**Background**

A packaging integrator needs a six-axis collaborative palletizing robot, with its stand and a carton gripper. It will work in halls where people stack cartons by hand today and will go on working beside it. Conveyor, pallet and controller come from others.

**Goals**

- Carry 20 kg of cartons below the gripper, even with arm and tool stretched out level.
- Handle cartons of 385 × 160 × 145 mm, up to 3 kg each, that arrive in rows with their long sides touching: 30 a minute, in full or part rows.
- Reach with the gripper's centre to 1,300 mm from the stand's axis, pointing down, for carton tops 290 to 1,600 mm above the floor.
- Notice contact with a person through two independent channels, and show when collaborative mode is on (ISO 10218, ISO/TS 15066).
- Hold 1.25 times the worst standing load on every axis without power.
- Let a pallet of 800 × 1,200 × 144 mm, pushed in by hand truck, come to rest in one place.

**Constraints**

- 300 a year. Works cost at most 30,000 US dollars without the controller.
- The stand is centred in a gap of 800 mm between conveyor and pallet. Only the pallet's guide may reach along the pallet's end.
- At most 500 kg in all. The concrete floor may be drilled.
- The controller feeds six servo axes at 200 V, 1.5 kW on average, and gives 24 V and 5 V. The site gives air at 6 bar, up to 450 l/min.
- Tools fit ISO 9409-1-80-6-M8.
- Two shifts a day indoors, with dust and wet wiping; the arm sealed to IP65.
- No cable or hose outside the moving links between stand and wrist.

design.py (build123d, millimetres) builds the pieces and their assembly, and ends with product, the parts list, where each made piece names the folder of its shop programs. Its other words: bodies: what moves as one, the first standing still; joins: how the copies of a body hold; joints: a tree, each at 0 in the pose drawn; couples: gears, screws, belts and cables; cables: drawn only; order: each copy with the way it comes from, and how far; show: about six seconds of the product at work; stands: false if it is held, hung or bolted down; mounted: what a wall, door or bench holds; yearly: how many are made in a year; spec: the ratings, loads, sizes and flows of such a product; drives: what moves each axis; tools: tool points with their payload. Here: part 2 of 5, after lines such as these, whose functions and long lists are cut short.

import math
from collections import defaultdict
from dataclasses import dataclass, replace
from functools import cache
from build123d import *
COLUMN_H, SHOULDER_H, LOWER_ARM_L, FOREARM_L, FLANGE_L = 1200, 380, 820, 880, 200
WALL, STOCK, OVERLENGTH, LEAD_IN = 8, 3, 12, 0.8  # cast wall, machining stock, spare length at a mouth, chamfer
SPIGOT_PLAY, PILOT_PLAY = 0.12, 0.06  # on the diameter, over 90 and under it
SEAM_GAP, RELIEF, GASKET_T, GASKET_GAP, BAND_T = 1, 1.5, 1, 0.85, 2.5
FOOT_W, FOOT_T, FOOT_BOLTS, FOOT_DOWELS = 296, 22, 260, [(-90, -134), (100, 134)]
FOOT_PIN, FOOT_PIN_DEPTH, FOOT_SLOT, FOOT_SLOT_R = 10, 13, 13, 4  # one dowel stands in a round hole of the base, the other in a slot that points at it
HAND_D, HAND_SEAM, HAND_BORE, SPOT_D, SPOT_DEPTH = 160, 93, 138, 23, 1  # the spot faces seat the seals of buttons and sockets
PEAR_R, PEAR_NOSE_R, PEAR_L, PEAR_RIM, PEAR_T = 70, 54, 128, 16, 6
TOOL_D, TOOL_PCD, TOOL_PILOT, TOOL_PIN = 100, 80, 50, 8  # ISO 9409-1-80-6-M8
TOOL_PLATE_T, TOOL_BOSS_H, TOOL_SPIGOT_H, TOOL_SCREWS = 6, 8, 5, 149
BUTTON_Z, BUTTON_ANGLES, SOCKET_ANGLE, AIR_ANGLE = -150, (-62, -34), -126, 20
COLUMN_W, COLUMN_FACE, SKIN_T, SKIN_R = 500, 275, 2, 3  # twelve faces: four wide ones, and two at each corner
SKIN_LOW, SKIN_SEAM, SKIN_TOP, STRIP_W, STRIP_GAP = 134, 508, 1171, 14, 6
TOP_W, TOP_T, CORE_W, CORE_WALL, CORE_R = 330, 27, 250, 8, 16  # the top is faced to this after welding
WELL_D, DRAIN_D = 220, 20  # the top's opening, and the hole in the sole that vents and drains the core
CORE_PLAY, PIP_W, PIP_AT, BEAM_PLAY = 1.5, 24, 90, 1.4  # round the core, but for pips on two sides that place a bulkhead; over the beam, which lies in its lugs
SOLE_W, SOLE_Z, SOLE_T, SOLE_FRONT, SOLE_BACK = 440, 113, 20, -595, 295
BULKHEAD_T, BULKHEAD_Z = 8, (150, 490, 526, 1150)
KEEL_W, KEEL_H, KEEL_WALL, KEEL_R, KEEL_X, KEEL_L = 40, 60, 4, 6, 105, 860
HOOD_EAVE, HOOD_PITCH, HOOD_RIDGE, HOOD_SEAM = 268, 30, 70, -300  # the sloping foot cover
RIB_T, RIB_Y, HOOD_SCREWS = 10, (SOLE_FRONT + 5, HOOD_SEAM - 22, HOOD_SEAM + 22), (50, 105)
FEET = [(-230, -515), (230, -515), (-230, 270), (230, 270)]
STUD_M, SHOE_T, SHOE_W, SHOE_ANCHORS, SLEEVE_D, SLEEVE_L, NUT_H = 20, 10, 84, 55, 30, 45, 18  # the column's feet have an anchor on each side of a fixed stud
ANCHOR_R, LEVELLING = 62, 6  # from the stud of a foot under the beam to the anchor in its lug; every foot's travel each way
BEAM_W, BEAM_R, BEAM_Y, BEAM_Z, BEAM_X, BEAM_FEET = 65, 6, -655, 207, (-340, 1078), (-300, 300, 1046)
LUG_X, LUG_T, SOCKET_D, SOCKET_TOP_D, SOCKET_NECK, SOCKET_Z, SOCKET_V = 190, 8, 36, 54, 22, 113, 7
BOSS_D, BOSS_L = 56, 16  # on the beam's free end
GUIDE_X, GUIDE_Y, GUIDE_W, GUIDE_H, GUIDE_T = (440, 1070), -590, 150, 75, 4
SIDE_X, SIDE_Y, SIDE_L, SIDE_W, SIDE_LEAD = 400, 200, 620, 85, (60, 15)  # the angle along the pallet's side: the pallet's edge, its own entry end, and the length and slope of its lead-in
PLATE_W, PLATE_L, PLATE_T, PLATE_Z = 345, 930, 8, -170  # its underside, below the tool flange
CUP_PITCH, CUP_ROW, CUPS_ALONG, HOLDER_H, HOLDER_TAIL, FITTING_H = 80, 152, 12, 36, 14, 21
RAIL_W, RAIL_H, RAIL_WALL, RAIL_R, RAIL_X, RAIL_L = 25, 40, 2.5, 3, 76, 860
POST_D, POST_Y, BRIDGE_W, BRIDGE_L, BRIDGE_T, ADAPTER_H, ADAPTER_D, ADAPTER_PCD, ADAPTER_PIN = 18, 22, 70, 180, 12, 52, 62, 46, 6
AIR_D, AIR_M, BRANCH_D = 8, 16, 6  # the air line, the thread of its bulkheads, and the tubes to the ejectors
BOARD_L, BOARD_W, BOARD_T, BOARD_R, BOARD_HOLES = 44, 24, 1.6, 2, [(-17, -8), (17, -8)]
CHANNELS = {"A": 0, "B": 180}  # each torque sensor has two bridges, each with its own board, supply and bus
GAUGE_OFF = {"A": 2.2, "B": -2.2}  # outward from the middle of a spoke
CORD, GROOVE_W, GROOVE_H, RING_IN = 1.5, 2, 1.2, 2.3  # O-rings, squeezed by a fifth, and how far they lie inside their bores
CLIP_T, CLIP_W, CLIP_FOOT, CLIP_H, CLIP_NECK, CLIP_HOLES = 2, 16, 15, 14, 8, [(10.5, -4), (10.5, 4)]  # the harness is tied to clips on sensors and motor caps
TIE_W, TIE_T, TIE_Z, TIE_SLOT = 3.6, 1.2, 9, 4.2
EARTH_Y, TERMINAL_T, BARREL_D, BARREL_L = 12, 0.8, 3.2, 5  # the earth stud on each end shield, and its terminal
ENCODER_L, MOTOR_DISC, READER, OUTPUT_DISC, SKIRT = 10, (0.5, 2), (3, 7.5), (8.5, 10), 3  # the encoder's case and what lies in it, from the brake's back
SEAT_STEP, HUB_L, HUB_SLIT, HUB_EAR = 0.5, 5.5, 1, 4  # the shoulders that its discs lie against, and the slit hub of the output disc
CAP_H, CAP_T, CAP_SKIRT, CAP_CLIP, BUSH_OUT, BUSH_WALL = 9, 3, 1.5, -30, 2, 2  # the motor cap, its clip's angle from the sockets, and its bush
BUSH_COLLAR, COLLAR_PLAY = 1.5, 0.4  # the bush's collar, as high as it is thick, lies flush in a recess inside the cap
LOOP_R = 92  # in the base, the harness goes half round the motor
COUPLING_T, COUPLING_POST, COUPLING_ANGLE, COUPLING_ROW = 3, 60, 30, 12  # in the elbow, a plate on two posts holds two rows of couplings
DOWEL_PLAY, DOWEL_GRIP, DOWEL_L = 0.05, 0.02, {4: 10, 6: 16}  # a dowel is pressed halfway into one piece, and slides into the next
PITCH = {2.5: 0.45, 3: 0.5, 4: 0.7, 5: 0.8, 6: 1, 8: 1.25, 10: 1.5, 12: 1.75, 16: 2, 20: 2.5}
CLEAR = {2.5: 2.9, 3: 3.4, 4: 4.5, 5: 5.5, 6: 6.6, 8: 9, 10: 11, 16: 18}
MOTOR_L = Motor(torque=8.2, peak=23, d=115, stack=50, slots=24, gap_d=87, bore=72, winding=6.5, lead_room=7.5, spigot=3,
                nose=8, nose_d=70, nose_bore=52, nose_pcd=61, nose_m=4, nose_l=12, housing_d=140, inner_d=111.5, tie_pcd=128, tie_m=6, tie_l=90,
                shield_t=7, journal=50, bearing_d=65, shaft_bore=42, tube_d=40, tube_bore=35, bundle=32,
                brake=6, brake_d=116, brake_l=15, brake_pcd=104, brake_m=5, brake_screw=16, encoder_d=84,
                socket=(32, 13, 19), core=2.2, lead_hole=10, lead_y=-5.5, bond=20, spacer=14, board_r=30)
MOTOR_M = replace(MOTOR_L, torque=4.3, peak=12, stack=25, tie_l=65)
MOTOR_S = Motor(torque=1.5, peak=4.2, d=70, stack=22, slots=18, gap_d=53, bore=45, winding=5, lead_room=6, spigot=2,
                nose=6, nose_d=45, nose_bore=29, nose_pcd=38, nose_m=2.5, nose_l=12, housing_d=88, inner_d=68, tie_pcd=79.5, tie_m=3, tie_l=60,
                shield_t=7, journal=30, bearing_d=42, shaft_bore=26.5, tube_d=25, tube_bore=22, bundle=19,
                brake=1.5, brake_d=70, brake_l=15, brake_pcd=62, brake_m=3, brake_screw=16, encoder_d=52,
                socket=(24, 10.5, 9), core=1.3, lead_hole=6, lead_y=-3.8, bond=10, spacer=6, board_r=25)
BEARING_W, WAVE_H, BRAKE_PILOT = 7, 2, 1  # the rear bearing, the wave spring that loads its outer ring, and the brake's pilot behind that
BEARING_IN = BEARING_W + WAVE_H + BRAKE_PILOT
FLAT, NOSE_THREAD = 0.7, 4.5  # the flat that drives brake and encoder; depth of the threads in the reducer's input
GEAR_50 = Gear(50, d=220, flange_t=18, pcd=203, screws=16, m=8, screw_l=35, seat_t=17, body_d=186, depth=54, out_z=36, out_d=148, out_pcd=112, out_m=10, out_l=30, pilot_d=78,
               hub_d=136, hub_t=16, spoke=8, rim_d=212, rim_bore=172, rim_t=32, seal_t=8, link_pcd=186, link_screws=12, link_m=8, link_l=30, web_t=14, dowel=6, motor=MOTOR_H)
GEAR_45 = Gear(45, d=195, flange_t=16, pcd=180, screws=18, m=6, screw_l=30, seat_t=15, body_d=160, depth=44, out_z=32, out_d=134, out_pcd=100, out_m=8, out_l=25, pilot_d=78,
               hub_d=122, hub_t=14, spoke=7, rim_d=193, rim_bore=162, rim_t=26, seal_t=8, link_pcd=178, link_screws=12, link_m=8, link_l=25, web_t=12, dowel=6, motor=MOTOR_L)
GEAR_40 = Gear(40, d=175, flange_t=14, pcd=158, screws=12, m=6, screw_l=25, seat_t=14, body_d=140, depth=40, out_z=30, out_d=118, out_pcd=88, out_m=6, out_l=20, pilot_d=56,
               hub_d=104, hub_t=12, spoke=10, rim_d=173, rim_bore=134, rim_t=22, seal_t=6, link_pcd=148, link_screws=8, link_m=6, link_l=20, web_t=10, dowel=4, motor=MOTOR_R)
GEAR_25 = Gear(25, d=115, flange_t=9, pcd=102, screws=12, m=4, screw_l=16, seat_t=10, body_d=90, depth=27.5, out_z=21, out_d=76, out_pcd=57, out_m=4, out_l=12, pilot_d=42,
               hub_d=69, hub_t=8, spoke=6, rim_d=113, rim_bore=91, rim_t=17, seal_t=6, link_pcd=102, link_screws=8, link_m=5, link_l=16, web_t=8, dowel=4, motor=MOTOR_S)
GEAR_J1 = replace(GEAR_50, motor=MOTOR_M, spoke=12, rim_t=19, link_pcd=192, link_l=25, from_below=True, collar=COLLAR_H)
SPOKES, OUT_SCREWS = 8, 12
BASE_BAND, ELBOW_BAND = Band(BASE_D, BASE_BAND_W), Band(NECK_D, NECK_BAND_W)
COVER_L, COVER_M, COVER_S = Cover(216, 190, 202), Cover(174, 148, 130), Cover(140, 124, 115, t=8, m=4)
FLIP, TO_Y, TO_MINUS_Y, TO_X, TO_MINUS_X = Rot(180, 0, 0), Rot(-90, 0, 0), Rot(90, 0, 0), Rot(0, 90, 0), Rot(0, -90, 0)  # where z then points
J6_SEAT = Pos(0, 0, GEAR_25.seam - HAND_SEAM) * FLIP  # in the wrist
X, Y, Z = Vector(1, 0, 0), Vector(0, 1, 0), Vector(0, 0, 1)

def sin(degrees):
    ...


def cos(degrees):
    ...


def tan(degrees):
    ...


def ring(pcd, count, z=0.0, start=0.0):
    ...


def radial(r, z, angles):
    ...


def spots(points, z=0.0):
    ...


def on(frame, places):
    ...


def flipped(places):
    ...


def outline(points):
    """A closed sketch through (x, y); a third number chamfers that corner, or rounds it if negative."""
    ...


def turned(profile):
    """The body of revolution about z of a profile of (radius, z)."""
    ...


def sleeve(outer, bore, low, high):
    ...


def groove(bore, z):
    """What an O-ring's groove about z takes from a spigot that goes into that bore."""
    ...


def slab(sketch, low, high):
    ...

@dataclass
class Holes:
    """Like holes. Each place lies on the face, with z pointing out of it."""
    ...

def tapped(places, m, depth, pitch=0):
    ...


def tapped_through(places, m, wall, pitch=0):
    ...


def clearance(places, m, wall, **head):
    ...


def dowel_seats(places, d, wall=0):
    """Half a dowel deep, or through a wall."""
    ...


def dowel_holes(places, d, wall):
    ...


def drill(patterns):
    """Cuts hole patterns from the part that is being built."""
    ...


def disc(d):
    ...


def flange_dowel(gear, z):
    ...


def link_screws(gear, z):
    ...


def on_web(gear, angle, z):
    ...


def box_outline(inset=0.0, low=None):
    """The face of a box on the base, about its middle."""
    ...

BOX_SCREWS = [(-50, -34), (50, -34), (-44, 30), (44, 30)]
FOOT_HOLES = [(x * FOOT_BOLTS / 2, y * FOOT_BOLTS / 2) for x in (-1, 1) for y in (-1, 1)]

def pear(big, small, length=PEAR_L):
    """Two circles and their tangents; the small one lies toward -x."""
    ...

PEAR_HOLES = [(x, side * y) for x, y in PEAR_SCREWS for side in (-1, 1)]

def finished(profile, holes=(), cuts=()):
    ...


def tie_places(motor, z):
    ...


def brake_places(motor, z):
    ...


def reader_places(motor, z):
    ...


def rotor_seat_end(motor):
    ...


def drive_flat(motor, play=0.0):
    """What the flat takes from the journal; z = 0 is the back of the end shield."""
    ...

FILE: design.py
def motor_cap_profile(motor):
    """z = 0 lies on the encoder's case, and its skirt on the case's step. It shuts in all that spins."""
    r, skirt, room, bore, low = motor.case_d / 2, (motor.case_d + PILOT_PLAY) / 2 - CAP_SKIRT, motor.case_bore / 2, motor.bush_d / 2, 0.2 - CAP_SKIRT
    recess, ceiling = bore + BUSH_COLLAR + COLLAR_PLAY / 2, CAP_H - CAP_T
    return [(skirt, low, 0.3), (r, low), (r, CAP_H, 0.5), (bore, CAP_H, 0.3), (bore, ceiling + BUSH_COLLAR, 0.3), (recess, ceiling + BUSH_COLLAR), (recess, ceiling),
            (room, ceiling), (room, 0), (skirt, 0)]


def cap_clip_place(motor):
    """In the cap's frame. The clip's foot lies on the cap, and its neck hangs down beside the encoder."""
    return Rot(0, 0, CAP_CLIP) * Pos(motor.cap_r + CLIP_HOLES[0][0], 0, CAP_H + CLIP_T) * Rot(0, 180, 0)


def cap_screws(motor, z):
    """The first two also hold the clip."""
    pair = [Rot(0, 0, CAP_CLIP) * Pos(motor.cap_r, y, z) for _, y in CLIP_HOLES]
    return pair + ring(2 * motor.cap_r, 3, z, CAP_CLIP)[1:]


def motor_cap_holes(motor):
    return [clearance(cap_screws(motor, CAP_H), 2.5, CAP_H)]


def make_large_motor_cap():
    return finished(motor_cap_profile(MOTOR_L), motor_cap_holes(MOTOR_L))


def make_small_motor_cap():
    return finished(motor_cap_profile(MOTOR_S), motor_cap_holes(MOTOR_S))


def harness_bush_profile(motor):
    """Pressed into the cap from inside, so that it is trapped between the cap and the cable tube. It carries the tube's free end, and its round mouth covers the tube's edge."""
    r, seat, bore, low, top = motor.bush_d / 2 + 0.03, motor.tube_seat / 2 + 0.1, motor.tube_bore / 2, CAP_H - CAP_T, CAP_H + BUSH_OUT
    collar, shoulder = motor.bush_d / 2 + BUSH_COLLAR, low + BUSH_COLLAR
    return [(seat, low, 0.3), (collar, low), (collar, shoulder, 0.3), (r, shoulder), (r, top, 0.3), (bore, top, 0.5 - BUSH_OUT), (bore, CAP_H), (seat, CAP_H)]


def make_large_harness_bush():
    return turned(harness_bush_profile(MOTOR_L))


def make_small_harness_bush():
    return turned(harness_bush_profile(MOTOR_S))


def sensor_profile(gear):
    """Hub on the reducer's output, rim in the next link. The lip seal runs on the rim."""
    low, pilot, bore, rim = gear.out_z - 3, (gear.pilot_d - PILOT_PLAY) / 2, gear.motor.tube_bore / 2, (gear.rim_d - SPIGOT_PLAY) / 2
    return [(bore, low, 0.6), (pilot, low, 0.4), (pilot, gear.out_z), (gear.hub_d / 2 - 1, gear.out_z), (gear.hub_d / 2 - 1, gear.rim_low),
            (rim, gear.rim_low, 0.4), (rim, gear.rim_top, LEAD_IN), (gear.rim_bore / 2, gear.rim_top, 0.4), (gear.rim_bore / 2, gear.hub_top), (bore, gear.hub_top, 0.6)]


def board_place(gear, channel):
    return Rot(0, 0, CHANNELS[channel]) * Pos(0, gear.motor.board_r, gear.hub_top + gear.motor.spacer)


def spacer_places(gear):
    return [place for channel in CHANNELS for place in on(board_place(gear, channel), spots(BOARD_HOLES, -gear.motor.spacer))]


def clip_place(gear):
    return Rot(0, 0, 180) * Pos(gear.motor.bundle / 2, 0, gear.hub_top)


def gauge_places(gear, channel):
    """A bridge has its halves at one radius on opposite spokes, so that the signals of a tilting moment are equal and cancel."""
    return ring(2 * (sensor_window(gear)[0] + GAUGE_OFF[channel]), 2, gear.hub_top)


def hub_dowel(gear, z):
    return ring(gear.out_pcd, 1, z, 180 / OUT_SCREWS)


def rim_screw_seat(gear):
    """Of the heads of screws that come from below."""
    return gear.rim_top - gear.link_l + gear.web_t


def sensor_holes(gear):
    if gear.from_below:
        rim = clearance(flipped(link_screws(gear, gear.rim_low)), gear.link_m, gear.rim_t, counterbore=(1.5 * gear.link_m + 2, rim_screw_seat(gear) - gear.rim_low))
    else:
        rim = tapped(link_screws(gear, gear.rim_top), gear.link_m, gear.link_l - gear.web_t + 1.5 * PITCH[gear.link_m])
    return [clearance(ring(gear.out_pcd, OUT_SCREWS, gear.hub_top), gear.out_m, gear.hub_t), rim, tapped(spacer_places(gear) + on(clip_place(gear), spots(CLIP_HOLES)), 2.5, 5.2),
            dowel_seats(hub_dowel(gear, gear.hub_top), gear.dowel, gear.hub_t), dowel_seats([on_web(gear, 0, gear.rim_top)], gear.dowel)]


def sensor_window(gear):
    """Radius, width and half angle between the end centres of the window that parts two spokes."""
    inner, outer = gear.hub_d / 2, gear.rim_bore / 2 - 1
    r, width = (inner + outer) / 2, outer - inner
    return r, width, 180 / SPOKES - math.degrees(math.asin((gear.spoke + width) / 2 / r))


def torque_sensor(gear):
    r, width, half = sensor_window(gear)
    with BuildSketch() as windows:
        for k in range(SPOKES):
            with BuildLine(mode=Mode.PRIVATE) as path:
                CenterArc((0, 0), r, (k + 0.5) * 360 / SPOKES - half, 2 * half)
            SlotArc(path.edge(), width)
    cuts = [slab(windows.sketch, gear.out_z, gear.hub_top + 1), groove(gear.rim_d, gear.ring_z)]
    return finished(sensor_profile(gear), sensor_holes(gear), cuts)


def make_swing_torque_sensor():
    return torque_sensor(GEAR_J1)


def make_torque_sensor_50():
    return torque_sensor(GEAR_50)


def make_torque_sensor_45():
    return torque_sensor(GEAR_45)


def make_torque_sensor_40():
    return torque_sensor(GEAR_40)


def make_torque_sensor_25():
    return torque_sensor(GEAR_25)


def tube_length(gear):
    return gear.tube_top + gear.depth + gear.motor.cap_back - 0.5


def cable_tube_profile(gear):
    """z = 0 is the end that bottoms in the reducer's output and is bonded there. The other seat carries the encoder's output disc against a shoulder, and turns in the cap's bush."""
    motor, low = gear.motor, -tube_length(gear)
    r, seat, bore, stop = motor.tube_d / 2, motor.tube_seat / 2, motor.tube_bore / 2, -gear.tube_top - gear.depth - motor.brake_back - OUTPUT_DISC[0]
    return [(bore, low, 0.3), (seat, low, 0.3), (seat, stop), (r, stop), (r, -motor.bond - 1), (seat, -motor.bond - 1), (seat, 0, 0.3), (bore, 0, 0.3)]


def cable_tube(gear):
    """Lines the spinning bore."""
    return turned(cable_tube_profile(gear))


def make_swing_cable_tube():
    return cable_tube(GEAR_J1)


def make_shoulder_cable_tube():
    return cable_tube(GEAR_50)


def make_elbow_cable_tube():
    return cable_tube(GEAR_45)


def make_roll_cable_tube():
    return cable_tube(GEAR_40)


def make_wrist_cable_tube():
    return cable_tube(GEAR_25)


def make_harness_clip():
    """An angle: its foot is screwed to a sensor's hub or a motor's cap, and a tie round its neck holds the harness against it."""
    t = CLIP_T
    with BuildPart() as clip:
        extrude(Plane.XZ * outline([(0, CLIP_H), (0, 0, -2 * t), (CLIP_FOOT, 0), (CLIP_FOOT, t), (t, t, -t), (t, CLIP_H)]), CLIP_W / 2, both=True)
        with Locations((0, -CLIP_W / 2, TIE_Z), (0, CLIP_W / 2, TIE_Z)):
            Box(3 * t, CLIP_W - CLIP_NECK, TIE_SLOT, mode=Mode.SUBTRACT)
        drill([clearance(spots(CLIP_HOLES, t), 2.5, t)])
    return clip.part


ARM_TIE = Location(Plane((LOOP_R, -CLIP_W / 2, CAP_H), x_dir=Z, z_dir=-Y))  # the harness arm's tongue, as if it were a clip's neck


def make_harness_arm():
    """Screwed to the swing motor's cap. Its tongue points along the harness's loop, and has a clip's neck for the tie."""
    w, root, end = CLIP_W / 2, MOTOR_M.cap_r - 5, -CLIP_W / 2 - CLIP_H
    with BuildSketch() as shape:
        add(outline([(root, w, -3), (root, -w, -3), (LOOP_R - w, -w, -2), (LOOP_R - w, end, -2), (LOOP_R + w, end, -2), (LOOP_R + w, w, -6)]))
        with Locations((LOOP_R - w, -w - TIE_Z), (LOOP_R + w, -w - TIE_Z)):
            Rectangle(CLIP_W - CLIP_NECK, TIE_SLOT, mode=Mode.SUBTRACT)
    return flat_piece(shape.sketch, CLIP_T, holes=[(MOTOR_M.cap_r, y) for _, y in CLIP_HOLES], hole_d=CLEAR[2.5])


def make_sensor_board():
    with BuildPart() as board:
        with BuildSketch():
            RectangleRounded(BOARD_L, BOARD_W, BOARD_R)
            with Locations(*BOARD_HOLES):
                Circle(1.35, mode=Mode.SUBTRACT)
        extrude(amount=BOARD_T)
    return board.part


@dataclass(frozen=True)
class Coupling:
    """A round connector, slim enough to pass the joints' bores: a panel socket with its nut, and the plug on it"""
    name: str
    d: float
    m: float
    nut: float  # across flats
    tail: float  # of the socket, under the plate
    top: float  # of the plug, from the plate's underside

    nut_name = property(lambda c: "Motor coupling nut" if c is MOTOR_COUPLING else "Signal coupling nut")


MOTOR_COUPLING, SIGNAL_COUPLING = Coupling("Motor coupling", 15, 12, 14, 20, 40), Coupling("Signal coupling", 10, 8, 11, 16, 32)
SUPPLY_COUPLING = replace(SIGNAL_COUPLING, name="Supply coupling")  # for the 24 V lines: it has other poles, and doesn't mate with an encoder's
COUPLING_POSTS = [(p.position.X, p.position.Y) for p in (on_web(GEAR_45, a, 0) for a in (-COUPLING_ANGLE, COUPLING_ANGLE))]  # about the elbow's axis
COUPLINGS = {"roll": (MOTOR_COUPLING, COUPLING_ROW, -22), "bend": (MOTOR_COUPLING, COUPLING_ROW, 0), "flange": (MOTOR_COUPLING, COUPLING_ROW, 22),
             "roll encoder": (SIGNAL_COUPLING, COUPLING_ROW, -42), "bend encoder": (SIGNAL_COUPLING, -COUPLING_ROW, 11), "flange encoder": (SIGNAL_COUPLING, COUPLING_ROW, 42),
             "tool": (SUPPLY_COUPLING, -COUPLING_ROW, 32), "wrist lamp": (SUPPLY_COUPLING, -COUPLING_ROW, -32)}
COUPLING_AIR = (-COUPLING_ROW, -11)
COUPLING_HOLES = [tapped_through(spots([COUPLING_AIR], COUPLING_T), AIR_M, COUPLING_T, 1)]


def coupling_blank():
    (x, y), back = COUPLING_POSTS[1], -COUPLING_ROW - 14
    shape = outline([(back, -y - 7, -12), (x + 7, -y - 7, -7), (x + 7, y + 7, -7), (back, y + 7, -12)])
    with BuildSketch() as openings:
        with Locations((x - 24, 0)):
            RectangleRounded(38, 2 * y - 16, 8)
        for coupling, *at in COUPLINGS.values():
            with Locations(tuple(at)):
                Circle(coupling.m / 2 + 0.15)
    return flat_piece(shape, COUPLING_T, [openings.sketch], COUPLING_POSTS, CLEAR[5])


def make_coupling_plate():
    with BuildPart() as plate:
        add(coupling_blank())
        drill(COUPLING_HOLES)
    return plate.part


# ================================================================ covers, bands, flange
def cover_profile(cover):
    r, t = cover.d / 2, cover.t
    inner = cover.pcd / 2 - 2 * cover.m
    return [(0, t - 3.5), (inner, t - 3.5), (inner, 0, 0.5), (r, 0, 0.3), (r, t, 3 - t), (0, t)]


def cover_screw_seat(cover):
    return cover.t - cover.m - 0.5


def cover_holes(cover):
    return [clearance(ring(cover.pcd, 6, cover.t), cover.m, cover.t, counterbore=(1.5 * cover.m + 2, cover.t - cover_screw_seat(cover)))]


LAMP_R, LAMP_W, LAMP_DEPTH, LAMP_ARC = 74, 12, 3, (-108, 36)  # the curved lens between two screws of the elbow cover
LAMP_WELL_W, LAMP_WELL, LAMP_LED_T = 7, 6, 2  # the LED module lies in a well under it
LAMP_WAY, LAMP_WAY_W, LAMP_WAY_DEPTH = (60, 71), 4, 6.5  # a slot in the cover's inner face takes its lead, inside the gasket's land
LAMP_TURN = Rot(0, 0, LAMP_ARC[0] + LAMP_ARC[1] / 2)


def lamp_arc(width):
    with BuildSketch() as shape:
        with BuildLine(mode=Mode.PRIVATE) as path:
            CenterArc((0, 0), LAMP_R, *LAMP_ARC)
        SlotArc(path.edge(), width)
    return shape.sketch


def make_large_cover():
    return finished(cover_profile(COVER_L), cover_holes(COVER_L))


def make_elbow_cover():
    t = COVER_M.t
    with BuildSketch() as way:
        with Locations(LAMP_TURN * Pos(sum(LAMP_WAY) / 2, 0)):
            SlotCenterToCenter(LAMP_WAY[1] - LAMP_WAY[0], LAMP_WAY_W)
    cuts = [slab(lamp_arc(LAMP_W), t - LAMP_DEPTH, t + 1), slab(lamp_arc(LAMP_WELL_W), t - LAMP_WELL, t), slab(way.sketch, -1, LAMP_WAY_DEPTH)]
    return finished(cover_profile(COVER_M), cover_holes(COVER_M), cuts)


def make_lamp_lens():
    return flat_piece(lamp_arc(LAMP_W - 0.4), LAMP_DEPTH)


def make_wrist_cover():
    return finished(cover_profile(COVER_S), cover_holes(COVER_S))


def flat_piece(shape, thickness, openings=(), holes=(), hole_d=0):
    """A piece cut from sheet, lying on z = 0."""
    with BuildPart() as piece:
        with BuildSketch():
            add(shape)
            for opening in openings:
                add(opening, mode=Mode.SUBTRACT)
            if holes:
                with Locations(*holes):
                    Circle(hole_d / 2, mode=Mode.SUBTRACT)
        extrude(amount=thickness, dir=(0, 0, 1))
    return piece.part


def cover_gasket(cover):
    return flat_piece(disc(cover.d - 1), GASKET_T, [disc(cover.pcd - 3 * cover.m)], ring(cover.pcd, 6), CLEAR[cover.m])


def make_large_cover_gasket():
    return cover_gasket(COVER_L)


def make_elbow_cover_gasket():
    return cover_gasket(COVER_M)


def make_wrist_cover_gasket():
    return cover_gasket(COVER_S)


PEAR_DOME = [(PEAR_T - 1, 12.5, 12.5, PEAR_L), (26, 16, 18, 112), (45, 22, 25, 88), (54, 31, 32, 66)]  # height, inset at each end, length
PEAR_COVER_HOLES = [clearance(spots(PEAR_HOLES, PEAR_T), 4, PEAR_T + STOCK)]
PEAR_SPOT_FACES = Holes(spots(PEAR_HOLES, PEAR_T + 1), 9, 1)


@cache
def pear_cover_casting():
    """The dome gives the harness room to turn out of the wrist's bore."""
    def dome(wall, lowest):
        rows = [(lowest, *PEAR_DOME[0][1:]), *((z - wall * (k + 1) / 3, *rest) for k, (z, *rest) in enumerate(PEAR_DOME[1:]))]
        return Solid.make_loft([(Pos(0, 0, z) * pear(PEAR_R - a - wall, PEAR_NOSE_R - b - wall, length)).outer_wire() for z, a, b, length in rows])

    with BuildPart() as outside:
        extrude(Pos(0, 0, -2) * pear(PEAR_R, PEAR_NOSE_R), PEAR_T + 3, dir=(0, 0, 1), taper=3)
        fillet(outside.faces().sort_by(Axis.Z)[-1].edges(), 2.5)
        add(dome(0, PEAR_T - 1))
    return outside.part, dome(4, -3)


def make_forearm_cover():
    outside, room = pear_cover_casting()
    with BuildPart() as cover:
        add(outside)
        add(room, mode=Mode.SUBTRACT)
        split(bisect_by=Plane.XY)
        drill([PEAR_SPOT_FACES, *PEAR_COVER_HOLES])
    return cover.part


def make_forearm_cover_gasket():
    return flat_piece(pear(PEAR_R - 0.5, PEAR_NOSE_R - 0.5), GASKET_T, [pear(PEAR_R - PEAR_RIM, PEAR_NOSE_R - PEAR_RIM)], PEAR_HOLES, CLEAR[4])


BOX_PLATE_T, POWER_AT, SIGNAL_AT, AIR_AT = 3, (-17, -2), (22, -10), (22, 19)


def make_battery_plate():
    return flat_piece(box_outline(1), BOX_PLATE_T, holes=BOX_SCREWS, hole_d=CLEAR[4])


CONNECTOR_THREADS = [(POWER_AT, 32, 1.5), (SIGNAL_AT, 25, 1.5), (AIR_AT, AIR_M, 1)]
CONNECTOR_HOLES = [tapped_through(spots([at], 2 * BOX_PLATE_T), d, 2 * BOX_PLATE_T, pitch) for at, d, pitch in CONNECTOR_THREADS]

def connector_blank():
    return flat_piece(box_outline(1), 2 * BOX_PLATE_T, [Pos(*at) * disc(d - pitch - 1) for at, d, pitch in CONNECTOR_THREADS])


CONNECTOR_SCREW_HOLES = [clearance(spots(BOX_SCREWS, 2 * BOX_PLATE_T), 4, 2 * BOX_PLATE_T)]


def make_connector_plate():
    with BuildPart() as plate:
        add(connector_blank())
        drill(CONNECTOR_HOLES + CONNECTOR_SCREW_HOLES)
    return plate.part


def make_box_gasket():
    return flat_piece(box_outline(1), GASKET_T, [box_outline(15)], BOX_SCREWS, CLEAR[4])


def band(neck):
    return sleeve(neck.d, neck.seat_d, 0.2, neck.width)


def make_base_band():
    return band(BASE_BAND)


def make_elbow_band():
    return band(ELBOW_BAND)


# The flange housing and the tool flange are drawn in the frame of the last reducer, whose z points at the tool.
TOOL_FACE = FLANGE_L + J6_SEAT.position.Z
HAND_END = TOOL_FACE - TOOL_BOSS_H - TOOL_PLATE_T
HAND_WEB = GEAR_25.web_back
HAND_PROFILE = [(GEAR_25.rim_d / 2, GEAR_25.next_face, LEAD_IN), (HAND_D / 2, GEAR_25.next_face, 1), (HAND_D / 2, HAND_END, 1), (HAND_BORE / 2, HAND_END, LEAD_IN),
                (HAND_BORE / 2, HAND_WEB), (GEAR_25.rim_bore / 2, HAND_WEB, 0.4), (GEAR_25.rim_bore / 2, GEAR_25.rim_top, 0.4), (GEAR_25.rim_d / 2, GEAR_25.rim_top)]
HAND_HOLES = [clearance(link_screws(GEAR_25, HAND_WEB), GEAR_25.link_m, GEAR_25.web_t), tapped(ring(TOOL_SCREWS, 8, HAND_END, 22.5), 5, 12),
              dowel_holes([on_web(GEAR_25, 0, HAND_WEB)], GEAR_25.dowel, GEAR_25.web_t), dowel_seats(ring(TOOL_SCREWS, 1, HAND_END), GEAR_25.dowel)]
HAND_SEAT_R = HAND_D / 2 - SPOT_DEPTH
HAND_THREADS = {**dict.fromkeys((*BUTTON_ANGLES, SOCKET_ANGLE), 16), AIR_ANGLE: AIR_M}
HAND_SIDE = {a: radial(HAND_SEAT_R, J6_SEAT.position.Z - BUTTON_Z, [-a])[0] for a in HAND_THREADS}


def hand_side_holes(angle):
    seat = HAND_SIDE[angle]
    return [Holes([seat * Pos(0, 0, SPOT_DEPTH)], SPOT_D, SPOT_DEPTH), tapped_through([seat], HAND_THREADS[angle], HAND_SEAT_R - HAND_BORE / 2, 1)]


def make_flange_housing():
    return finished(HAND_PROFILE, HAND_HOLES + [holes for angle in HAND_SIDE for holes in hand_side_holes(angle)])


TOOL_SPIGOT_R, TOOL_BACK, TOOL_RING_Z = (HAND_BORE - SPIGOT_PLAY) / 2, HAND_END - TOOL_SPIGOT_H, HAND_END - RING_IN
TOOL_PROFILE = [(0, TOOL_BACK), (TOOL_SPIGOT_R, TOOL_BACK, 0.5), (TOOL_SPIGOT_R, HAND_END), (HAND_D / 2 - 1, HAND_END, 0.3),
                (HAND_D / 2 - 1, HAND_END + TOOL_PLATE_T, 1), (TOOL_D / 2, HAND_END + TOOL_PLATE_T), (TOOL_D / 2, TOOL_FACE, LEAD_IN),
                (TOOL_PILOT / 2, TOOL_FACE, LEAD_IN), (TOOL_PILOT / 2, TOOL_FACE - 7), (0, TOOL_FACE - 7)]
TOOL_HOLES = [clearance(ring(TOOL_SCREWS, 8, HAND_END + TOOL_PLATE_T, 22.5), 5, TOOL_PLATE_T), dowel_holes(ring(TOOL_SCREWS, 1, HAND_END + TOOL_PLATE_T), GEAR_25.dowel, TOOL_PLATE_T),
              tapped(ring(TOOL_PCD, 6, TOOL_FACE, 30), 8, 12), Holes(ring(TOOL_PCD, 1, TOOL_FACE), TOOL_PIN, 9, "ream")]  # the tool's holes are blind


def make_tool_flange():
    return finished(TOOL_PROFILE, TOOL_HOLES, [groove(HAND_BORE, TOOL_RING_Z)])


# ================================================================ gripper, drawn below the tool flange's face
PLATE_TOP, RAIL_TOP, BRIDGE_LOW = PLATE_Z + PLATE_T, PLATE_Z + PLATE_T + RAIL_H, -ADAPTER_H - BRIDGE_T
CUPS = [(x, (k - (CUPS_ALONG - 1) / 2) * CUP_PITCH) for k in range(CUPS_ALONG) for x in (-CUP_ROW, 0, CUP_ROW)]
ZONES = [(2 * k + 1 - CUPS_ALONG / 2) * CUP_PITCH for k in range(CUPS_ALONG // 2)]  # one for each carton, with six cups
POSTS = [(x, y) for x in (-RAIL_X, RAIL_X) for y in (-POST_Y, POST_Y)]
BLOCK_Y, BLOCK_SCREWS = 2 * CUP_PITCH, (-45, 45)
AIR_BLOCK, IO_BOX = Pos(RAIL_X, BLOCK_Y, RAIL_TOP), Pos(-RAIL_X, -BLOCK_Y, RAIL_TOP)
RAIL_SCREWS = [(side * RAIL_X, y) for side in (-1, 1) for y in ZONES + [side * BLOCK_Y + y for y in BLOCK_SCREWS]]  # through ejectors, distributors and rails
POST_LOW = PLATE_TOP + RAIL_WALL  # the posts pass through the rails' upper walls, so that their screws clamp solid metal
ADAPTER_FLANGE_T, POST_L = 10, BRIDGE_LOW - POST_LOW
ADAPTER_PROFILE = [(14, 5, 0.4), ((TOOL_PILOT - PILOT_PLAY) / 2, 5, LEAD_IN), ((TOOL_PILOT - PILOT_PLAY) / 2, 0), (TOOL_D / 2, 0, 0.5), (TOOL_D / 2, -ADAPTER_FLANGE_T, 0.5),
                   (ADAPTER_D / 2, -ADAPTER_FLANGE_T), (ADAPTER_D / 2, -ADAPTER_H, 0.5), (14, -ADAPTER_H, 0.4)]
ADAPTER_HOLES = [clearance(ring(TOOL_PCD, 6, 0, 30), 8, ADAPTER_FLANGE_T), Holes(ring(TOOL_PCD, 1), TOOL_PIN + 0.05, ADAPTER_FLANGE_T + 1, "ream"),
                 tapped(flipped(ring(ADAPTER_PCD, 4, -ADAPTER_H, 45)), 8, 16), dowel_seats(flipped(ring(ADAPTER_PCD, 2, -ADAPTER_H)), ADAPTER_PIN)]


def make_gripper_adapter():
    return finished(ADAPTER_PROFILE, ADAPTER_HOLES)


BRIDGE_HOLES = [clearance(ring(ADAPTER_PCD, 4, BRIDGE_T, 45) + spots(POSTS, BRIDGE_T), 8, BRIDGE_T), dowel_holes(ring(ADAPTER_PCD, 2, BRIDGE_T), ADAPTER_PIN, BRIDGE_T)]


def bridge_blank():
    with BuildSketch() as shape:
        RectangleRounded(BRIDGE_L, BRIDGE_W, 10)
    return flat_piece(shape.sketch, BRIDGE_T, [disc(28)])


def make_gripper_bridge():
    with BuildPart() as bridge:
        add(bridge_blank())
        drill(BRIDGE_HOLES)
    return bridge.part


POST_PROFILE = [(0, 0), (POST_D / 2, 0, 0.5), (POST_D / 2, POST_L, 0.5), (0, POST_L)]
POST_HOLES = [tapped([FLIP, Pos(0, 0, POST_L)], 8, 16)]


def make_gripper_post():
    return finished(POST_PROFILE, POST_HOLES)


def box_tube(w, h, wall, r, length):
    """Along y about the origin, w along x."""
    with BuildPart() as tube:
        with BuildSketch(Plane.XZ):
            RectangleRounded(w, h, r)
            RectangleRounded(w - 2 * wall, h - 2 * wall, max(r - wall, 0.01), mode=Mode.SUBTRACT)
        extrude(amount=length / 2, both=True)
    return tube.part


RAIL_POSTS = spots([(0, -POST_Y), (0, POST_Y)], RAIL_H / 2)
RAIL_HOLES = [clearance(RAIL_POSTS, 8, RAIL_H), Holes(RAIL_POSTS, POST_D + 0.5, 2 * RAIL_WALL),
              clearance(spots([(0, y) for y in ZONES + [BLOCK_Y + y for y in BLOCK_SCREWS]], RAIL_H / 2), 5, RAIL_H)]


def make_gripper_rail():
    with BuildPart() as rail:
        add(box_tube(RAIL_W, RAIL_H, RAIL_WALL, RAIL_R, RAIL_L))
        drill(RAIL_HOLES)
    return rail.part


PLATE_HOLES = [tapped_through(spots(CUPS, PLATE_T), 14, PLATE_T, 1), clearance(spots(POSTS, PLATE_T), 8, PLATE_T), tapped_through(spots(RAIL_SCREWS, PLATE_T), 5, PLATE_T)]


def plate_blank():
    """A ladder: each row of cups has a rung, and the rails lie on two stringers."""
    with BuildSketch() as shape:
        RectangleRounded(PLATE_W, PLATE_L, 8)
    with BuildSketch() as windows:
        with GridLocations(0, CUP_PITCH, 1, CUPS_ALONG - 1):
            RectangleRounded(2 * RAIL_X - RAIL_W, CUP_PITCH - 26, 10)
            with Locations((-126, 0), (126, 0)):
                RectangleRounded(72, CUP_PITCH - 26, 10)
    return flat_piece(shape.sketch, PLATE_T, [windows.sketch])


def make_gripper_plate():
    with BuildPart() as plate:
        add(plate_blank())
        drill(PLATE_HOLES)
    return plate.part


# ================================================================ column
def half_plan(inset=0.0):
    """Corners of the column's +x half, from the middle of its front to the middle of its back."""
    w, a = COLUMN_W / 2 - inset, COLUMN_FACE / 2 - inset * tan(15)
    corner = a + (w - a) / (1 + tan(30))
    front = [(0, -w), (a, -w), (corner, -corner), (w, -a)]
    return front + [(x, -y) for x, y in reversed(front)]


def plan(inset, r):
    half = half_plan(inset)[1:-1]
    return outline([(x, y, -r) for x, y in half] + [(-x, -y, -r) for x, y in half]).face()


def core_outline(play=0.0):
    with BuildSketch() as shape:
        RectangleRounded(CORE_W + 2 * play, CORE_W + 2 * play, CORE_R + play)
    return shape.sketch


CORE_LOW, CORE_TOP = SOLE_Z + SOLE_T, COLUMN_H - TOP_T


def make_column_core():
    with BuildPart() as core:
        add(TO_Y * box_tube(CORE_W, CORE_W, CORE_WALL, CORE_R, CORE_TOP - CORE_LOW))
    return core.part


TOP_THREADS, TOP_DOWELS = tapped_through(spots(FOOT_HOLES, TOP_T), 16, TOP_T), Holes(spots(FOOT_DOWELS, TOP_T), FOOT_PIN - DOWEL_GRIP, FOOT_PIN_DEPTH + 0.5, "ream")
TOP_TIES, TIE_SINK = clearance(ring(274, 4, TOP_T, 45), 6, TOP_T), (18, 7)  # sunk tie rods hold the welded column down while it is faced
TOP_INSET = (COLUMN_W - TOP_W) / 2


def top_blank(stock=0):
    return flat_piece(plan(TOP_INSET, 6), TOP_T + stock, [disc(WELL_D)])


def make_column_top():
    with BuildPart() as top:
        add(top_blank())
        drill([TOP_THREADS, TOP_DOWELS, TOP_TIES])
        r, depth = TIE_SINK[0] / 2, TIE_SINK[1]
        sink = turned([(0, 1), (r, 1), (r, -depth), (0, -depth - r * tan(31))])
        with Locations(*TOP_TIES.places):
            add(sink, mode=Mode.SUBTRACT)
    return top.part


def make_column_sole():
    w = SOLE_W / 2
    with BuildSketch() as shape:
        Polygon((-w, SOLE_FRONT), (w, SOLE_FRONT), (w, SOLE_BACK), (-w, SOLE_BACK), align=None)
        with Locations(*{(0, y) for x, y in FEET}):
            SlotCenterToCenter(2 * FEET[1][0], 2 * (SOLE_BACK - FEET[-1][1]))
    return flat_piece(shape.sketch, SOLE_T, [disc(DRAIN_D)], FEET, STUD_M + 1)


def make_column_keel():
    return box_tube(KEEL_W, KEEL_H, KEEL_WALL, KEEL_R, KEEL_L)


def skin_screws(side, inset, z):
    """On the back face and on the corner beside it, where they are out of sight."""
    corners = half_plan(inset)
    (a, b), back = corners[5:7], corners[-1]
    return [Pos(side * COLUMN_FACE / 4, back[1], z) * TO_Y, Pos(side * (a[0] + b[0]) / 2, (a[1] + b[1]) / 2, z) * Rot(0, 0, -30 * side) * TO_Y]


BULKHEAD_HOLES = [tapped([p for side in (-1, 1) for p in skin_screws(side, SKIN_T, BULKHEAD_T / 2)], 4, 10)]


def bulkhead_blank():
    with BuildSketch() as windows:
        with PolarLocations(186, 4):
            RectangleRounded(64, 220, 25)
    with BuildSketch() as opening:
        add(core_outline(CORE_PLAY))
        with PolarLocations(CORE_W / 2 + CORE_PLAY, 2, angular_range=180):
            with Locations((0, -PIP_AT), (0, PIP_AT)):
                Rectangle(2 * CORE_PLAY, PIP_W, mode=Mode.SUBTRACT)
    return flat_piece(plan(SKIN_T, SKIN_R + 3), BULKHEAD_T, [opening.sketch, windows.sketch])


def make_column_bulkhead():
    with BuildPart() as bulkhead:
        add(bulkhead_blank())
        drill(BULKHEAD_HOLES)
    return bulkhead.part


SKINS = {"lower": (SKIN_LOW, SKIN_SEAM - 1, BULKHEAD_Z[:2]), "upper": (SKIN_SEAM + 1, SKIN_TOP, BULKHEAD_Z[2:])}


def skin(level, side):
    low, top, screws = SKINS[level]
    with BuildPart() as shell:
        with BuildSketch(Plane.XY.offset(low)):
            add(plan(0, SKIN_R + SKIN_T))
            add(plan(SKIN_T, SKIN_R), mode=Mode.SUBTRACT)
        extrude(amount=top - low, dir=(0, 0, 1))
        split(bisect_by=Plane.YZ.offset(STRIP_GAP / 2))
        drill([Holes([p for z in screws for p in skin_screws(1, 0, z)], 5, SKIN_T + 1)])
        if side < 0:
            mirror(about=Plane.YZ, mode=Mode.REPLACE)
    return shell.part


def make_upper_right_skin():
    return skin("upper", 1)


def make_upper_left_skin():
    return skin("upper", -1)


def make_lower_right_skin():
    return skin("lower", 1)


def make_lower_left_skin():
    return skin("lower", -1)


CAP_SLOPE, CAP_W = 18, 87.5  # its slope, and its width along the slope
CAP_EDGE = Pos(0, -COLUMN_W / 2 + SKIN_T * sin(CAP_SLOPE), SKIN_TOP) * Rot(CAP_SLOPE, 0, 0)  # its underside at the front, y up the slope


def make_column_cap():
    """Half of the sloping collar between the skin and the top plate."""
    corners = [(x or STRIP_GAP / 2, y, SKIN_TOP) for x, y in half_plan(SKIN_T * sin(CAP_SLOPE))]
    section = Pos(STRIP_GAP / 2, 0, 0) * CAP_EDGE * (Plane.YZ * outline([(0, 0), (CAP_W, 0), (CAP_W, SKIN_T), (0, SKIN_T)]))
    with BuildPart() as cap:
        with BuildLine() as path:
            Polyline(*corners)
        sweep(section, path.wire(), transition=Transition.RIGHT)
    return cap.part


STRIP_SECTION = [(-STRIP_W / 2, 0), (-STRIP_GAP / 2, 0), (-STRIP_GAP / 2, -SKIN_T + 0.1), (STRIP_GAP / 2, -SKIN_T + 0.1), (STRIP_GAP / 2, 0), (STRIP_W / 2, 0),
                 (STRIP_W / 2, 1.5), (-STRIP_W / 2, 1.5)]
STRIP_LENGTHS = {"column": SKIN_TOP - SKIN_LOW - 1, "cap": CAP_W - 2}


def make_column_seam_strip():
    return slab(outline(STRIP_SECTION), 0, STRIP_LENGTHS["column"])


def make_cap_seam_strip():
    return slab(outline(STRIP_SECTION), 0, STRIP_LENGTHS["cap"])


def gable(inset, low):
    """The foot cover's section in x and z, from its left foot over the ridge."""
    w, ridge = COLUMN_W / 2 - inset, HOOD_RIDGE / 2 - inset * tan(HOOD_PITCH / 2)
    eave, top = HOOD_EAVE - inset * tan(45 - HOOD_PITCH / 2), HOOD_EAVE + (COLUMN_W - HOOD_RIDGE) / 2 * tan(HOOD_PITCH) - inset
    return [(-w, low), (-w, eave), (-ridge, top), (ridge, top), (w, eave), (w, low)]


def gable_corners(inset, low, r):
    corners = gable(inset, low)
    return [corners[0], *((x, z, -r) for x, z in corners[1:-1]), corners[-1]]


def gable_face(inset, low, r):
    return outline(gable_corners(inset, low, r)).face()


def hood_screws(y, depth=0.0):
    """On both slopes, measured up from the eaves."""
    return [Pos(side * COLUMN_W / 2, y, HOOD_EAVE) * Rot(0, side * HOOD_PITCH, 0) * Pos(-side * s, 0, -depth) for side in (-1, 1) for s in HOOD_SCREWS]


HOODS = {"front": (SOLE_FRONT, HOOD_SEAM - STRIP_GAP / 2, RIB_Y[:2]), "rear": (HOOD_SEAM + STRIP_GAP / 2, -COLUMN_FACE / 2 - 16, RIB_Y[2:])}


def hood(which):
    front, back, ribs = HOODS[which]
    with BuildPart() as cover:
        with BuildSketch(Plane.XZ.offset(-front)):
            add(gable_face(0, SKIN_LOW, SKIN_R + SKIN_T))
            add(gable_face(SKIN_T, SKIN_LOW - 1, SKIN_R), mode=Mode.SUBTRACT)
        extrude(amount=back - front, dir=(0, 1, 0))
        drill([Holes([p for y in ribs for p in hood_screws(y)], 7, SKIN_T + 1)])
    return cover.part


def make_front_foot_cover():
    return hood("front")


def hood_notch():
    """The rear edge on one slope, as (distance up from the eave, y): it follows the column."""
    edge = half_plan(-4)
    return [(8, HOODS["rear"][1]), *(((COLUMN_W / 2 - x) / cos(HOOD_PITCH), y) for x, y in edge[2:0:-1])]


def make_rear_foot_cover():
    edge = hood_notch()
    with BuildPart() as cover:
        add(hood("rear"))
        for side in (-1, 1):
            slope = Pos(side * COLUMN_W / 2, 0, HOOD_EAVE) * Rot(0, side * HOOD_PITCH, 0)
            add(slope * slab(outline([(-side * s, y) for s, y in [*edge, (300, edge[-1][1]), (300, 0), (8, 0)]]), -30, 5), mode=Mode.SUBTRACT)
    return cover.part


RIB_HOLES = [tapped([TO_Y * p for p in hood_screws(-RIB_T / 2, SKIN_T)], 6, 12)]


def rib_blank():
    return flat_piece(gable_face(SKIN_T, CORE_LOW, SKIN_R + 3), RIB_T)


def make_foot_rib():
    with BuildPart() as rib:
        add(rib_blank())
        drill(RIB_HOLES)
    return rib.part


def seam_gasket_corners():
    return gable_corners(-1, SKIN_LOW, 6) + gable_corners(12, SKIN_LOW, 3)[::-1]


def make_foot_seam_gasket():
    return flat_piece(outline(seam_gasket_corners()), STRIP_GAP)


BEAM_L, BEAM_WALL = BEAM_X[1] - BEAM_X[0], 3
SOCKET_H = BEAM_Z - BEAM_W / 2 / cos(45) + SOCKET_V - SOCKET_Z  # the beam lies on its edge, in the socket's vee
SOCKET_PROFILE = [(0, 0), (SOCKET_D / 2, 0, 2), (SOCKET_D / 2, SOCKET_NECK), (SOCKET_TOP_D / 2, SOCKET_H - SOCKET_V - 3), (SOCKET_TOP_D / 2, SOCKET_H, 0.5), (0, SOCKET_H)]
BOSS_PROFILE = [(0, 0), (BOSS_D / 2, 0, 0.5), (BOSS_D / 2, BOSS_L, 2), (0, BOSS_L)]
FOOT_STUD_TOP = SOLE_Z + SOLE_T + LEVELLING
SOCKET_HOLES = [tapped([FLIP], 20, FOOT_STUD_TOP - SOCKET_Z + LEVELLING + 2)]


def make_guide_beam():
    return box_tube(BEAM_W, BEAM_W, BEAM_WALL, BEAM_R, BEAM_L)


def beam_outline(play):
    with BuildSketch() as shape:
        with Locations((0, play * sin(45))):
            RectangleRounded(BEAM_W + play, BEAM_W + play, BEAM_R, rotation=45)
    return shape.sketch


def make_beam_end_cap():
    return flat_piece(beam_outline(0), BEAM_WALL, [disc(4)])


def make_beam_end_boss():
    return turned(BOSS_PROFILE)


def make_beam_lug():
    """x runs from the beam's middle to the foot cover's gable."""
    reach = SOLE_FRONT - BEAM_Y
    return flat_piece(outline([(-56, -56, -40), (reach, -56), (reach, 56), (-56, 56, -40)]), LUG_T, [beam_outline(BEAM_PLAY)])


def make_foot_socket():
    vee = Pos(0, 0, SOCKET_H - SOCKET_V) * Rot(45, 0, 0) * Box(60, 20, 20, align=(Align.CENTER, Align.MIN, Align.MIN), mode=Mode.PRIVATE)
    return finished(SOCKET_PROFILE, SOCKET_HOLES, [vee])


GUIDE_L, GUIDE_R, GUIDE_SLOT = GUIDE_X[1] - GUIDE_X[0], 5, (36, 13, 90)
GUIDE_SLOTS, GUIDE_ANCHORS = [(GUIDE_L / 2 + 84 * k, 48 if k % 2 == 0 else 98) for k in range(-3, 4)], (0, 3, 6)


SIDE_SLOTS = [(60, 36), (310, 36), (560, 36)]


def floor_angle(length, width, slots):
    """An angle on the floor, with slots for its anchors."""
    t = GUIDE_T
    with BuildPart() as angle:
        extrude(Plane.YZ * outline([(0, 0), (width, 0, -GUIDE_R - t), (width, GUIDE_H), (width - t, GUIDE_H), (width - t, t, -GUIDE_R), (0, t)]), length, dir=(1, 0, 0))
        with BuildSketch():
            with Locations(*slots):
                SlotOverall(*GUIDE_SLOT)
        extrude(amount=t, mode=Mode.SUBTRACT)
    return angle.part


def make_pallet_stop():
    return floor_angle(GUIDE_L, GUIDE_W, GUIDE_SLOTS)


def make_pallet_side_guide():
    """At the entry its leg runs on past its foot, and bends away from the pallet."""
    t, bend, (length, slope) = GUIDE_T, -8, SIDE_LEAD
    x, y = bend - length * cos(slope), SIDE_W - length * sin(slope)
    lead = outline([(1, SIDE_W), (bend, SIDE_W, -GUIDE_R - t), (x, y), (x + t * sin(slope), y - t * cos(slope)),
                    (bend + t * tan(slope / 2), SIDE_W - t, -GUIDE_R), (1, SIDE_W - t)])
    return made_of(floor_angle(SIDE_L, SIDE_W, SIDE_SLOTS), slab(lead, 2 * GUIDE_R, GUIDE_H))


# ================================================================ bought parts
HEADS = {2.5: (4.5, 2), 3: (5.5, 2.5), 4: (7, 3), 5: (8.5, 4), 6: (10, 5), 8: (13, 6), 10: (16, 8), 16: (24, 14)}  # ISO 4762: head, key


def hexagon(across_flats, low, high):
    with BuildSketch() as shape:
        RegularPolygon(across_flats / 2, 6, major_radius=False)
    return slab(shape.sketch, low, high)


def made_of(*bodies, less=()):
    with BuildPart() as piece:
        for body in bodies:
            add(body)
        for body in less:
            add(body, mode=Mode.SUBTRACT)
    return piece.part


def block(length, width, low, high, x=0.0, y=0.0, r=1.0):
    with BuildSketch() as shape:
        with Locations((x, y)):
            RectangleRounded(length, width, r)
    return slab(shape.sketch, low, high)


def make_cap_screw(m, length):
    head, key = HEADS[m]
    return made_of(turned([(0, -length), (m / 2, -length), (m / 2, 0), (head / 2, 0), (head / 2, m, m / 10), (0, m)]), less=[hexagon(key, 0.45 * m, m + 1)])


def make_button_screw(m, length):
    dome = [(0.95 * m, 0), (0.95 * m, 0.08 * m), (0.8 * m, 0.3 * m), (0.4 * m, 0.55 * m), (0, 0.55 * m)]
    return made_of(turned([(0, -length), (m / 2, -length), (m / 2, 0), *dome]), less=[hexagon(0.62 * m, 0.2 * m, m)])


def make_countersunk_screw(m, length):
    return made_of(turned([(0, -length), (m / 2, -length), (m / 2, -0.62 * m), (1.12 * m, 0), (0, 0)]), less=[hexagon(0.66 * m, -0.4 * m, 1)])


def make_hexagon_bolt(m, length):
    return made_of(sleeve(m, 0, -length, 0), hexagon({6: 10, 16: 24}[m], 0, {6: 4, 16: 10}[m]))


def make_set_screw(m, length):
    return made_of(sleeve(m, 0, -length, 0), less=[hexagon(m / 2, -m / 2, 1)])


def make_dowel(d, length):
    return turned([(0, 0), (d / 2, 0, d / 10), (d / 2, length, d / 10), (0, length)])


def o_ring(bore):
    with BuildPart() as seal:
        Torus((bore - GROOVE_H) / 2, CORD / 2)
    return seal.part


def make_rim_seal(gear):
    return o_ring(gear.rim_d)


def make_flange_seal():
    return o_ring(HAND_BORE)


def make_cable_tie(bundle):
    """Drawn round the harness and the neck of its clip, in the clip's frame."""
    r = bundle / 2
    with BuildSketch() as held:
        with Locations((-r, 0)):
            Circle(r)
        Rectangle(CLIP_T, CLIP_NECK, align=(Align.MIN, Align.CENTER))
        make_hull()
    with BuildSketch() as strap:
        offset(held.sketch, TIE_T)
        with Locations((-2 * r - 2.5, 0)):
            Rectangle(4, 6)
        add(held.sketch, mode=Mode.SUBTRACT)
    return slab(strap.sketch, TIE_Z - TIE_W / 2, TIE_Z + TIE_W / 2)


def terminal_length(m):
    return 2 * m + BARREL_L


def make_earth_terminal(m):
    """Its ring lies on z = 0, and its wire leaves toward -y."""
    barrel = Pos(0, 0, BARREL_D / 2) * TO_MINUS_Y
    return made_of(sleeve(2 * m, m + 0.2, 0, TERMINAL_T), block(2.6, m + 2, 0, TERMINAL_T, y=-1.3 * m - 0.8, r=0.2), barrel * sleeve(BARREL_D, 1.8, 2 * m, terminal_length(m)))


def make_lead_bush(motor):
    return sleeve(motor.lead_hole + 0.2, motor.lead_hole - 1, -motor.shield_t, 0)


def make_earth_washer(m):
    return sleeve(*{3: (7, 3.2), 6: (12, 6.4)}[m], 0, 0.5)


def make_foot_washer():
    return sleeve(30, 17, 0, 3)


def nut(m, across_flats, height):
    return made_of(hexagon(across_flats, 0, height), less=[sleeve(m, 0, -1, height + 1)])


def make_lock_nut():
    return nut(STUD_M, 30, 10)


def make_foot_nut():
    return nut(STUD_M, 30, NUT_H)


def make_spacer(length):
    return sleeve(5, 2.7, 0, length)


def make_coupling_post():
    return sleeve(10, 5.3, 0, COUPLING_POST)


COUPLING_NUT, COUPLING_NOSE = 3, (7, 12)  # the nut's height, and the part of the socket's thread that the plug takes


def make_coupling_socket(coupling):
    """z = 0 is the plate's underside."""
    r, nose = coupling.d / 2, coupling.m / 2
    return turned([(0, -coupling.tail), (r, -coupling.tail, 2), (r, 0), (nose, 0), (nose, COUPLING_NOSE[1], 0.4), (nose - 1.5, COUPLING_NOSE[1]), (nose - 1.5, 4), (0, 4)])


def make_coupling_nut(coupling):
    return nut(coupling.m, coupling.nut, COUPLING_NUT)


def make_coupling_plug(coupling):
    r, nose, (low, floor) = coupling.d / 2, coupling.m / 2, COUPLING_NOSE
    return turned([(nose, low), (r, low), (r, floor + 8), (r - 1, floor + 8), (r - 1.5, coupling.top), (0, coupling.top), (0, floor), (nose, floor)])


def reducer_threads(gear):
    return [tapped(on(Pos(0, 0, -gear.depth) * FLIP, tie_places(gear.motor, 0)), gear.motor.tie_m, 12)]


def dowel_slot(places, d, depth):
    """Radial, so that the dowel only clocks what the pilot has centred. The places lie on the face."""
    with BuildSketch() as slot:
        SlotCenterToCenter(1, d + DOWEL_PLAY)
    return [place * slab(slot.sketch, -depth - 0.5, 1) for place in places]


def make_reducer_housing(gear):
    motor, top, r = gear.motor, gear.out_z - 1, (gear.body_d - SPIGOT_PLAY) / 2
    bore, back = motor.nose_bore / 2 + 5.45, -gear.depth - motor.spigot
    profile = [(bore, back), (motor.d / 2, back, 0.5), (motor.d / 2, -gear.depth), (r, -gear.depth, 0.5), (r, 0), (gear.d / 2, 0), (gear.d / 2, gear.flange_t, 0.5),
               (r, gear.flange_t), (r, top, 0.8), (gear.out_d / 2 + 0.45, top), (gear.out_d / 2 + 0.45, 2), (bore, 2)]
    holes = [clearance(ring(gear.pcd, gear.screws, gear.flange_t), gear.m, gear.flange_t), *reducer_threads(gear)]
    return finished(profile, holes, dowel_slot(flange_dowel(gear, gear.flange_t), gear.dowel, gear.flange_t))


def output_threads(gear):
    return [tapped(ring(gear.out_pcd, OUT_SCREWS, gear.out_z), gear.out_m, 1.5 * gear.out_m)]


def make_reducer_output(gear):
    motor = gear.motor
    bore, tube, low = motor.nose_bore / 2 + 5.45, motor.tube_seat / 2 + 0.05, gear.tube_top - motor.bond
    profile = [(bore, 2.3), (gear.out_d / 2, 2.3), (gear.out_d / 2, gear.out_z, 0.5), (gear.pilot_d / 2, gear.out_z, 0.4), (gear.pilot_d / 2, gear.out_z - 4),
               (motor.tube_bore / 2, gear.out_z - 4, 0.4), (motor.tube_bore / 2, gear.tube_top), (tube, gear.tube_top), (tube, low, 0.5), (bore, low)]
    return finished(profile, output_threads(gear), dowel_slot(hub_dowel(gear, gear.out_z), gear.dowel, DOWEL_L[gear.dowel] / 2))


def input_threads(gear):
    motor = gear.motor
    return [tapped(on(Pos(0, 0, -gear.depth) * FLIP, ring(motor.nose_pcd, 6, motor.nose)), motor.nose_m, NOSE_THREAD)]


def make_reducer_input(gear):
    motor, top = gear.motor, gear.tube_top - gear.motor.bond - 1
    bore, end, step = motor.nose_bore / 2, -gear.depth - motor.nose, -gear.depth - motor.spigot - 0.3
    with BuildPart() as shaft:
        add(turned([(bore, end, 0.3), (motor.nose_d / 2, end), (motor.nose_d / 2, step), (bore + 5, step), (bore + 5, top), (bore, top)]))
        drill([Holes(h.places, h.d, h.depth) for h in input_threads(gear)])
    return shaft.part


def make_stator(motor):
    with BuildPart() as stack:
        add(sleeve(motor.d, motor.gap_d, motor.start, motor.start + motor.stack))
        with PolarLocations(motor.gap_d / 2, motor.slots):
            Box(2.4, 1.2, 200, mode=Mode.SUBTRACT)  # slot mouths
    return stack.part


def make_end_winding(motor):
    inner, outer = motor.gap_d / 2 + 1.3, motor.inner_d / 2 - 1
    return turned([(inner, 0), (outer, 0), (outer, motor.winding, -2), (inner, motor.winding, -2)])


def make_rotor(motor):
    return sleeve(motor.gap_d - 1.2, motor.bore, motor.start - 2, rotor_seat_end(motor))


def make_motor_socket(motor):
    """In the housing's notch, whose floor is z = 0. A wall parts the mouth of phases and earth from that of the brake."""
    (width, depth, length), inner = motor.socket, motor.inner_d / 2 + 0.2
    mouths = [block(2 * length - 3, share * width, 1.2, depth - 1.4, inner + length, y * width) for share, y in ((0.58, -0.15), (0.2, 0.34))]
    return made_of(block(length, width - 0.2, 0, depth - 0.2, inner + length / 2), less=mouths)


def make_bearing_inner(motor):
    return sleeve(motor.journal + 3.8, motor.journal, 0, BEARING_W)


def make_bearing_outer(motor):
    return sleeve(motor.bearing_d, motor.journal + 4.2, 0, BEARING_W)


def make_wave_spring(motor):
    """Three waves, as fitted."""
    t, outer = motor.bearing_d // 30 * 0.1 + 0.3, motor.bearing_d / 2 - 0.2
    rims = [Edge.make_spline([(r * cos(a), r * sin(a), (WAVE_H - t) / 2 * (1 + cos(3 * a))) for a in range(0, 360, 10)], periodic=True) for r in (motor.journal / 2 + 3, outer)]
    with BuildPart() as spring:
        extrude(Face.make_surface_from_curves(*rims), t, dir=(0, 0, 1))
    return spring.part


def brake_threads(motor):
    return [tapped(reader_places(motor, motor.brake_l), 3, 6.5)]


def make_brake_body(motor):
    """Friction flange, armature and coil in one case; z = 0 lies on the end shield, and its pilot enters the bearing's bore. Its screws are sunk, under the encoder."""
    r, bore, disc_r, length, pilot = motor.brake_d / 2, motor.journal / 2 + 3, motor.brake_pcd / 2 - motor.brake_m, motor.brake_l, motor.bearing_d / 2 - 0.01
    profile = [(bore, -BRAKE_PILOT), (pilot, -BRAKE_PILOT, 0.3), (pilot, 0), (r, 0), (r, length, 0.6), (bore + 1, length), (bore + 1, 5.2), (disc_r, 5.2), (disc_r, 1.8), (bore, 1.8)]
    heads = (HEADS[motor.brake_m][0] + 0.5, length - motor.brake_seat)
    return finished(profile, [clearance(brake_places(motor, length), motor.brake_m, length, counterbore=heads), *brake_threads(motor)])


def flat_bore(motor, d):
    return made_of(sleeve(d + 0.04, 0, -5, 50), less=[drive_flat(motor, 0.02)])


def make_brake_disc(motor):
    """Its hub lies against the bearing's inner ring, and ends just short of the encoder's motor disc."""
    bore, hub, r, top = motor.journal / 2 - 1, motor.journal / 2 + 1.8, motor.brake_pcd / 2 - motor.brake_m - 1, motor.brake_l + MOTOR_DISC[0] - 0.2
    low = BEARING_W - BEARING_IN
    return made_of(turned([(bore, low), (hub, low), (hub, 2), (r, 2), (r, 5), (hub + 1.5, 5), (hub + 1.5, top), (bore, top)]), less=[flat_bore(motor, motor.journal)])


# The encoder is drawn from the brake's back. Its reader lies between two discs: one on the rotor shaft, one on the cable tube, which turns with the joint.
# Each disc lies against a turned shoulder, and comes off when its one screw is slackened.
def encoder_screw(motor):
    """In the hub, behind the track."""
    return Pos(motor.journal / 2 - FLAT + 4, 0, (MOTOR_DISC[1] + READER[1] - 0.5) / 2) * TO_X


def encoder_threads(motor):
    return [tapped([encoder_screw(motor) * Pos(0, 0, FLAT)], 3, 4 + FLAT)]


def make_motor_disc(motor):
    bore = Pos(0, 0, -motor.brake_l) * flat_bore(motor, motor.shaft_seat)
    with BuildPart() as wheel:
        add(made_of(sleeve(motor.encoder_d, 0, *MOTOR_DISC), sleeve(motor.journal + 8, 0, MOTOR_DISC[1], READER[1] - 0.5), less=[bore]))
        drill([Holes(h.places, h.d, h.depth) for h in encoder_threads(motor)])
    return wheel.part


def clamp_screw(motor):
    """Across the slit of the output disc's hub."""
    return Pos(motor.tube_seat / 2 + 4.2, HUB_EAR, OUTPUT_DISC[1] + 0.3 + HUB_L / 2) * TO_Y


def clamp_threads(motor):
    return [tapped([clamp_screw(motor) * Pos(0, 0, -HUB_EAR - HUB_SLIT / 2)], 2.5, HUB_EAR - HUB_SLIT / 2)]
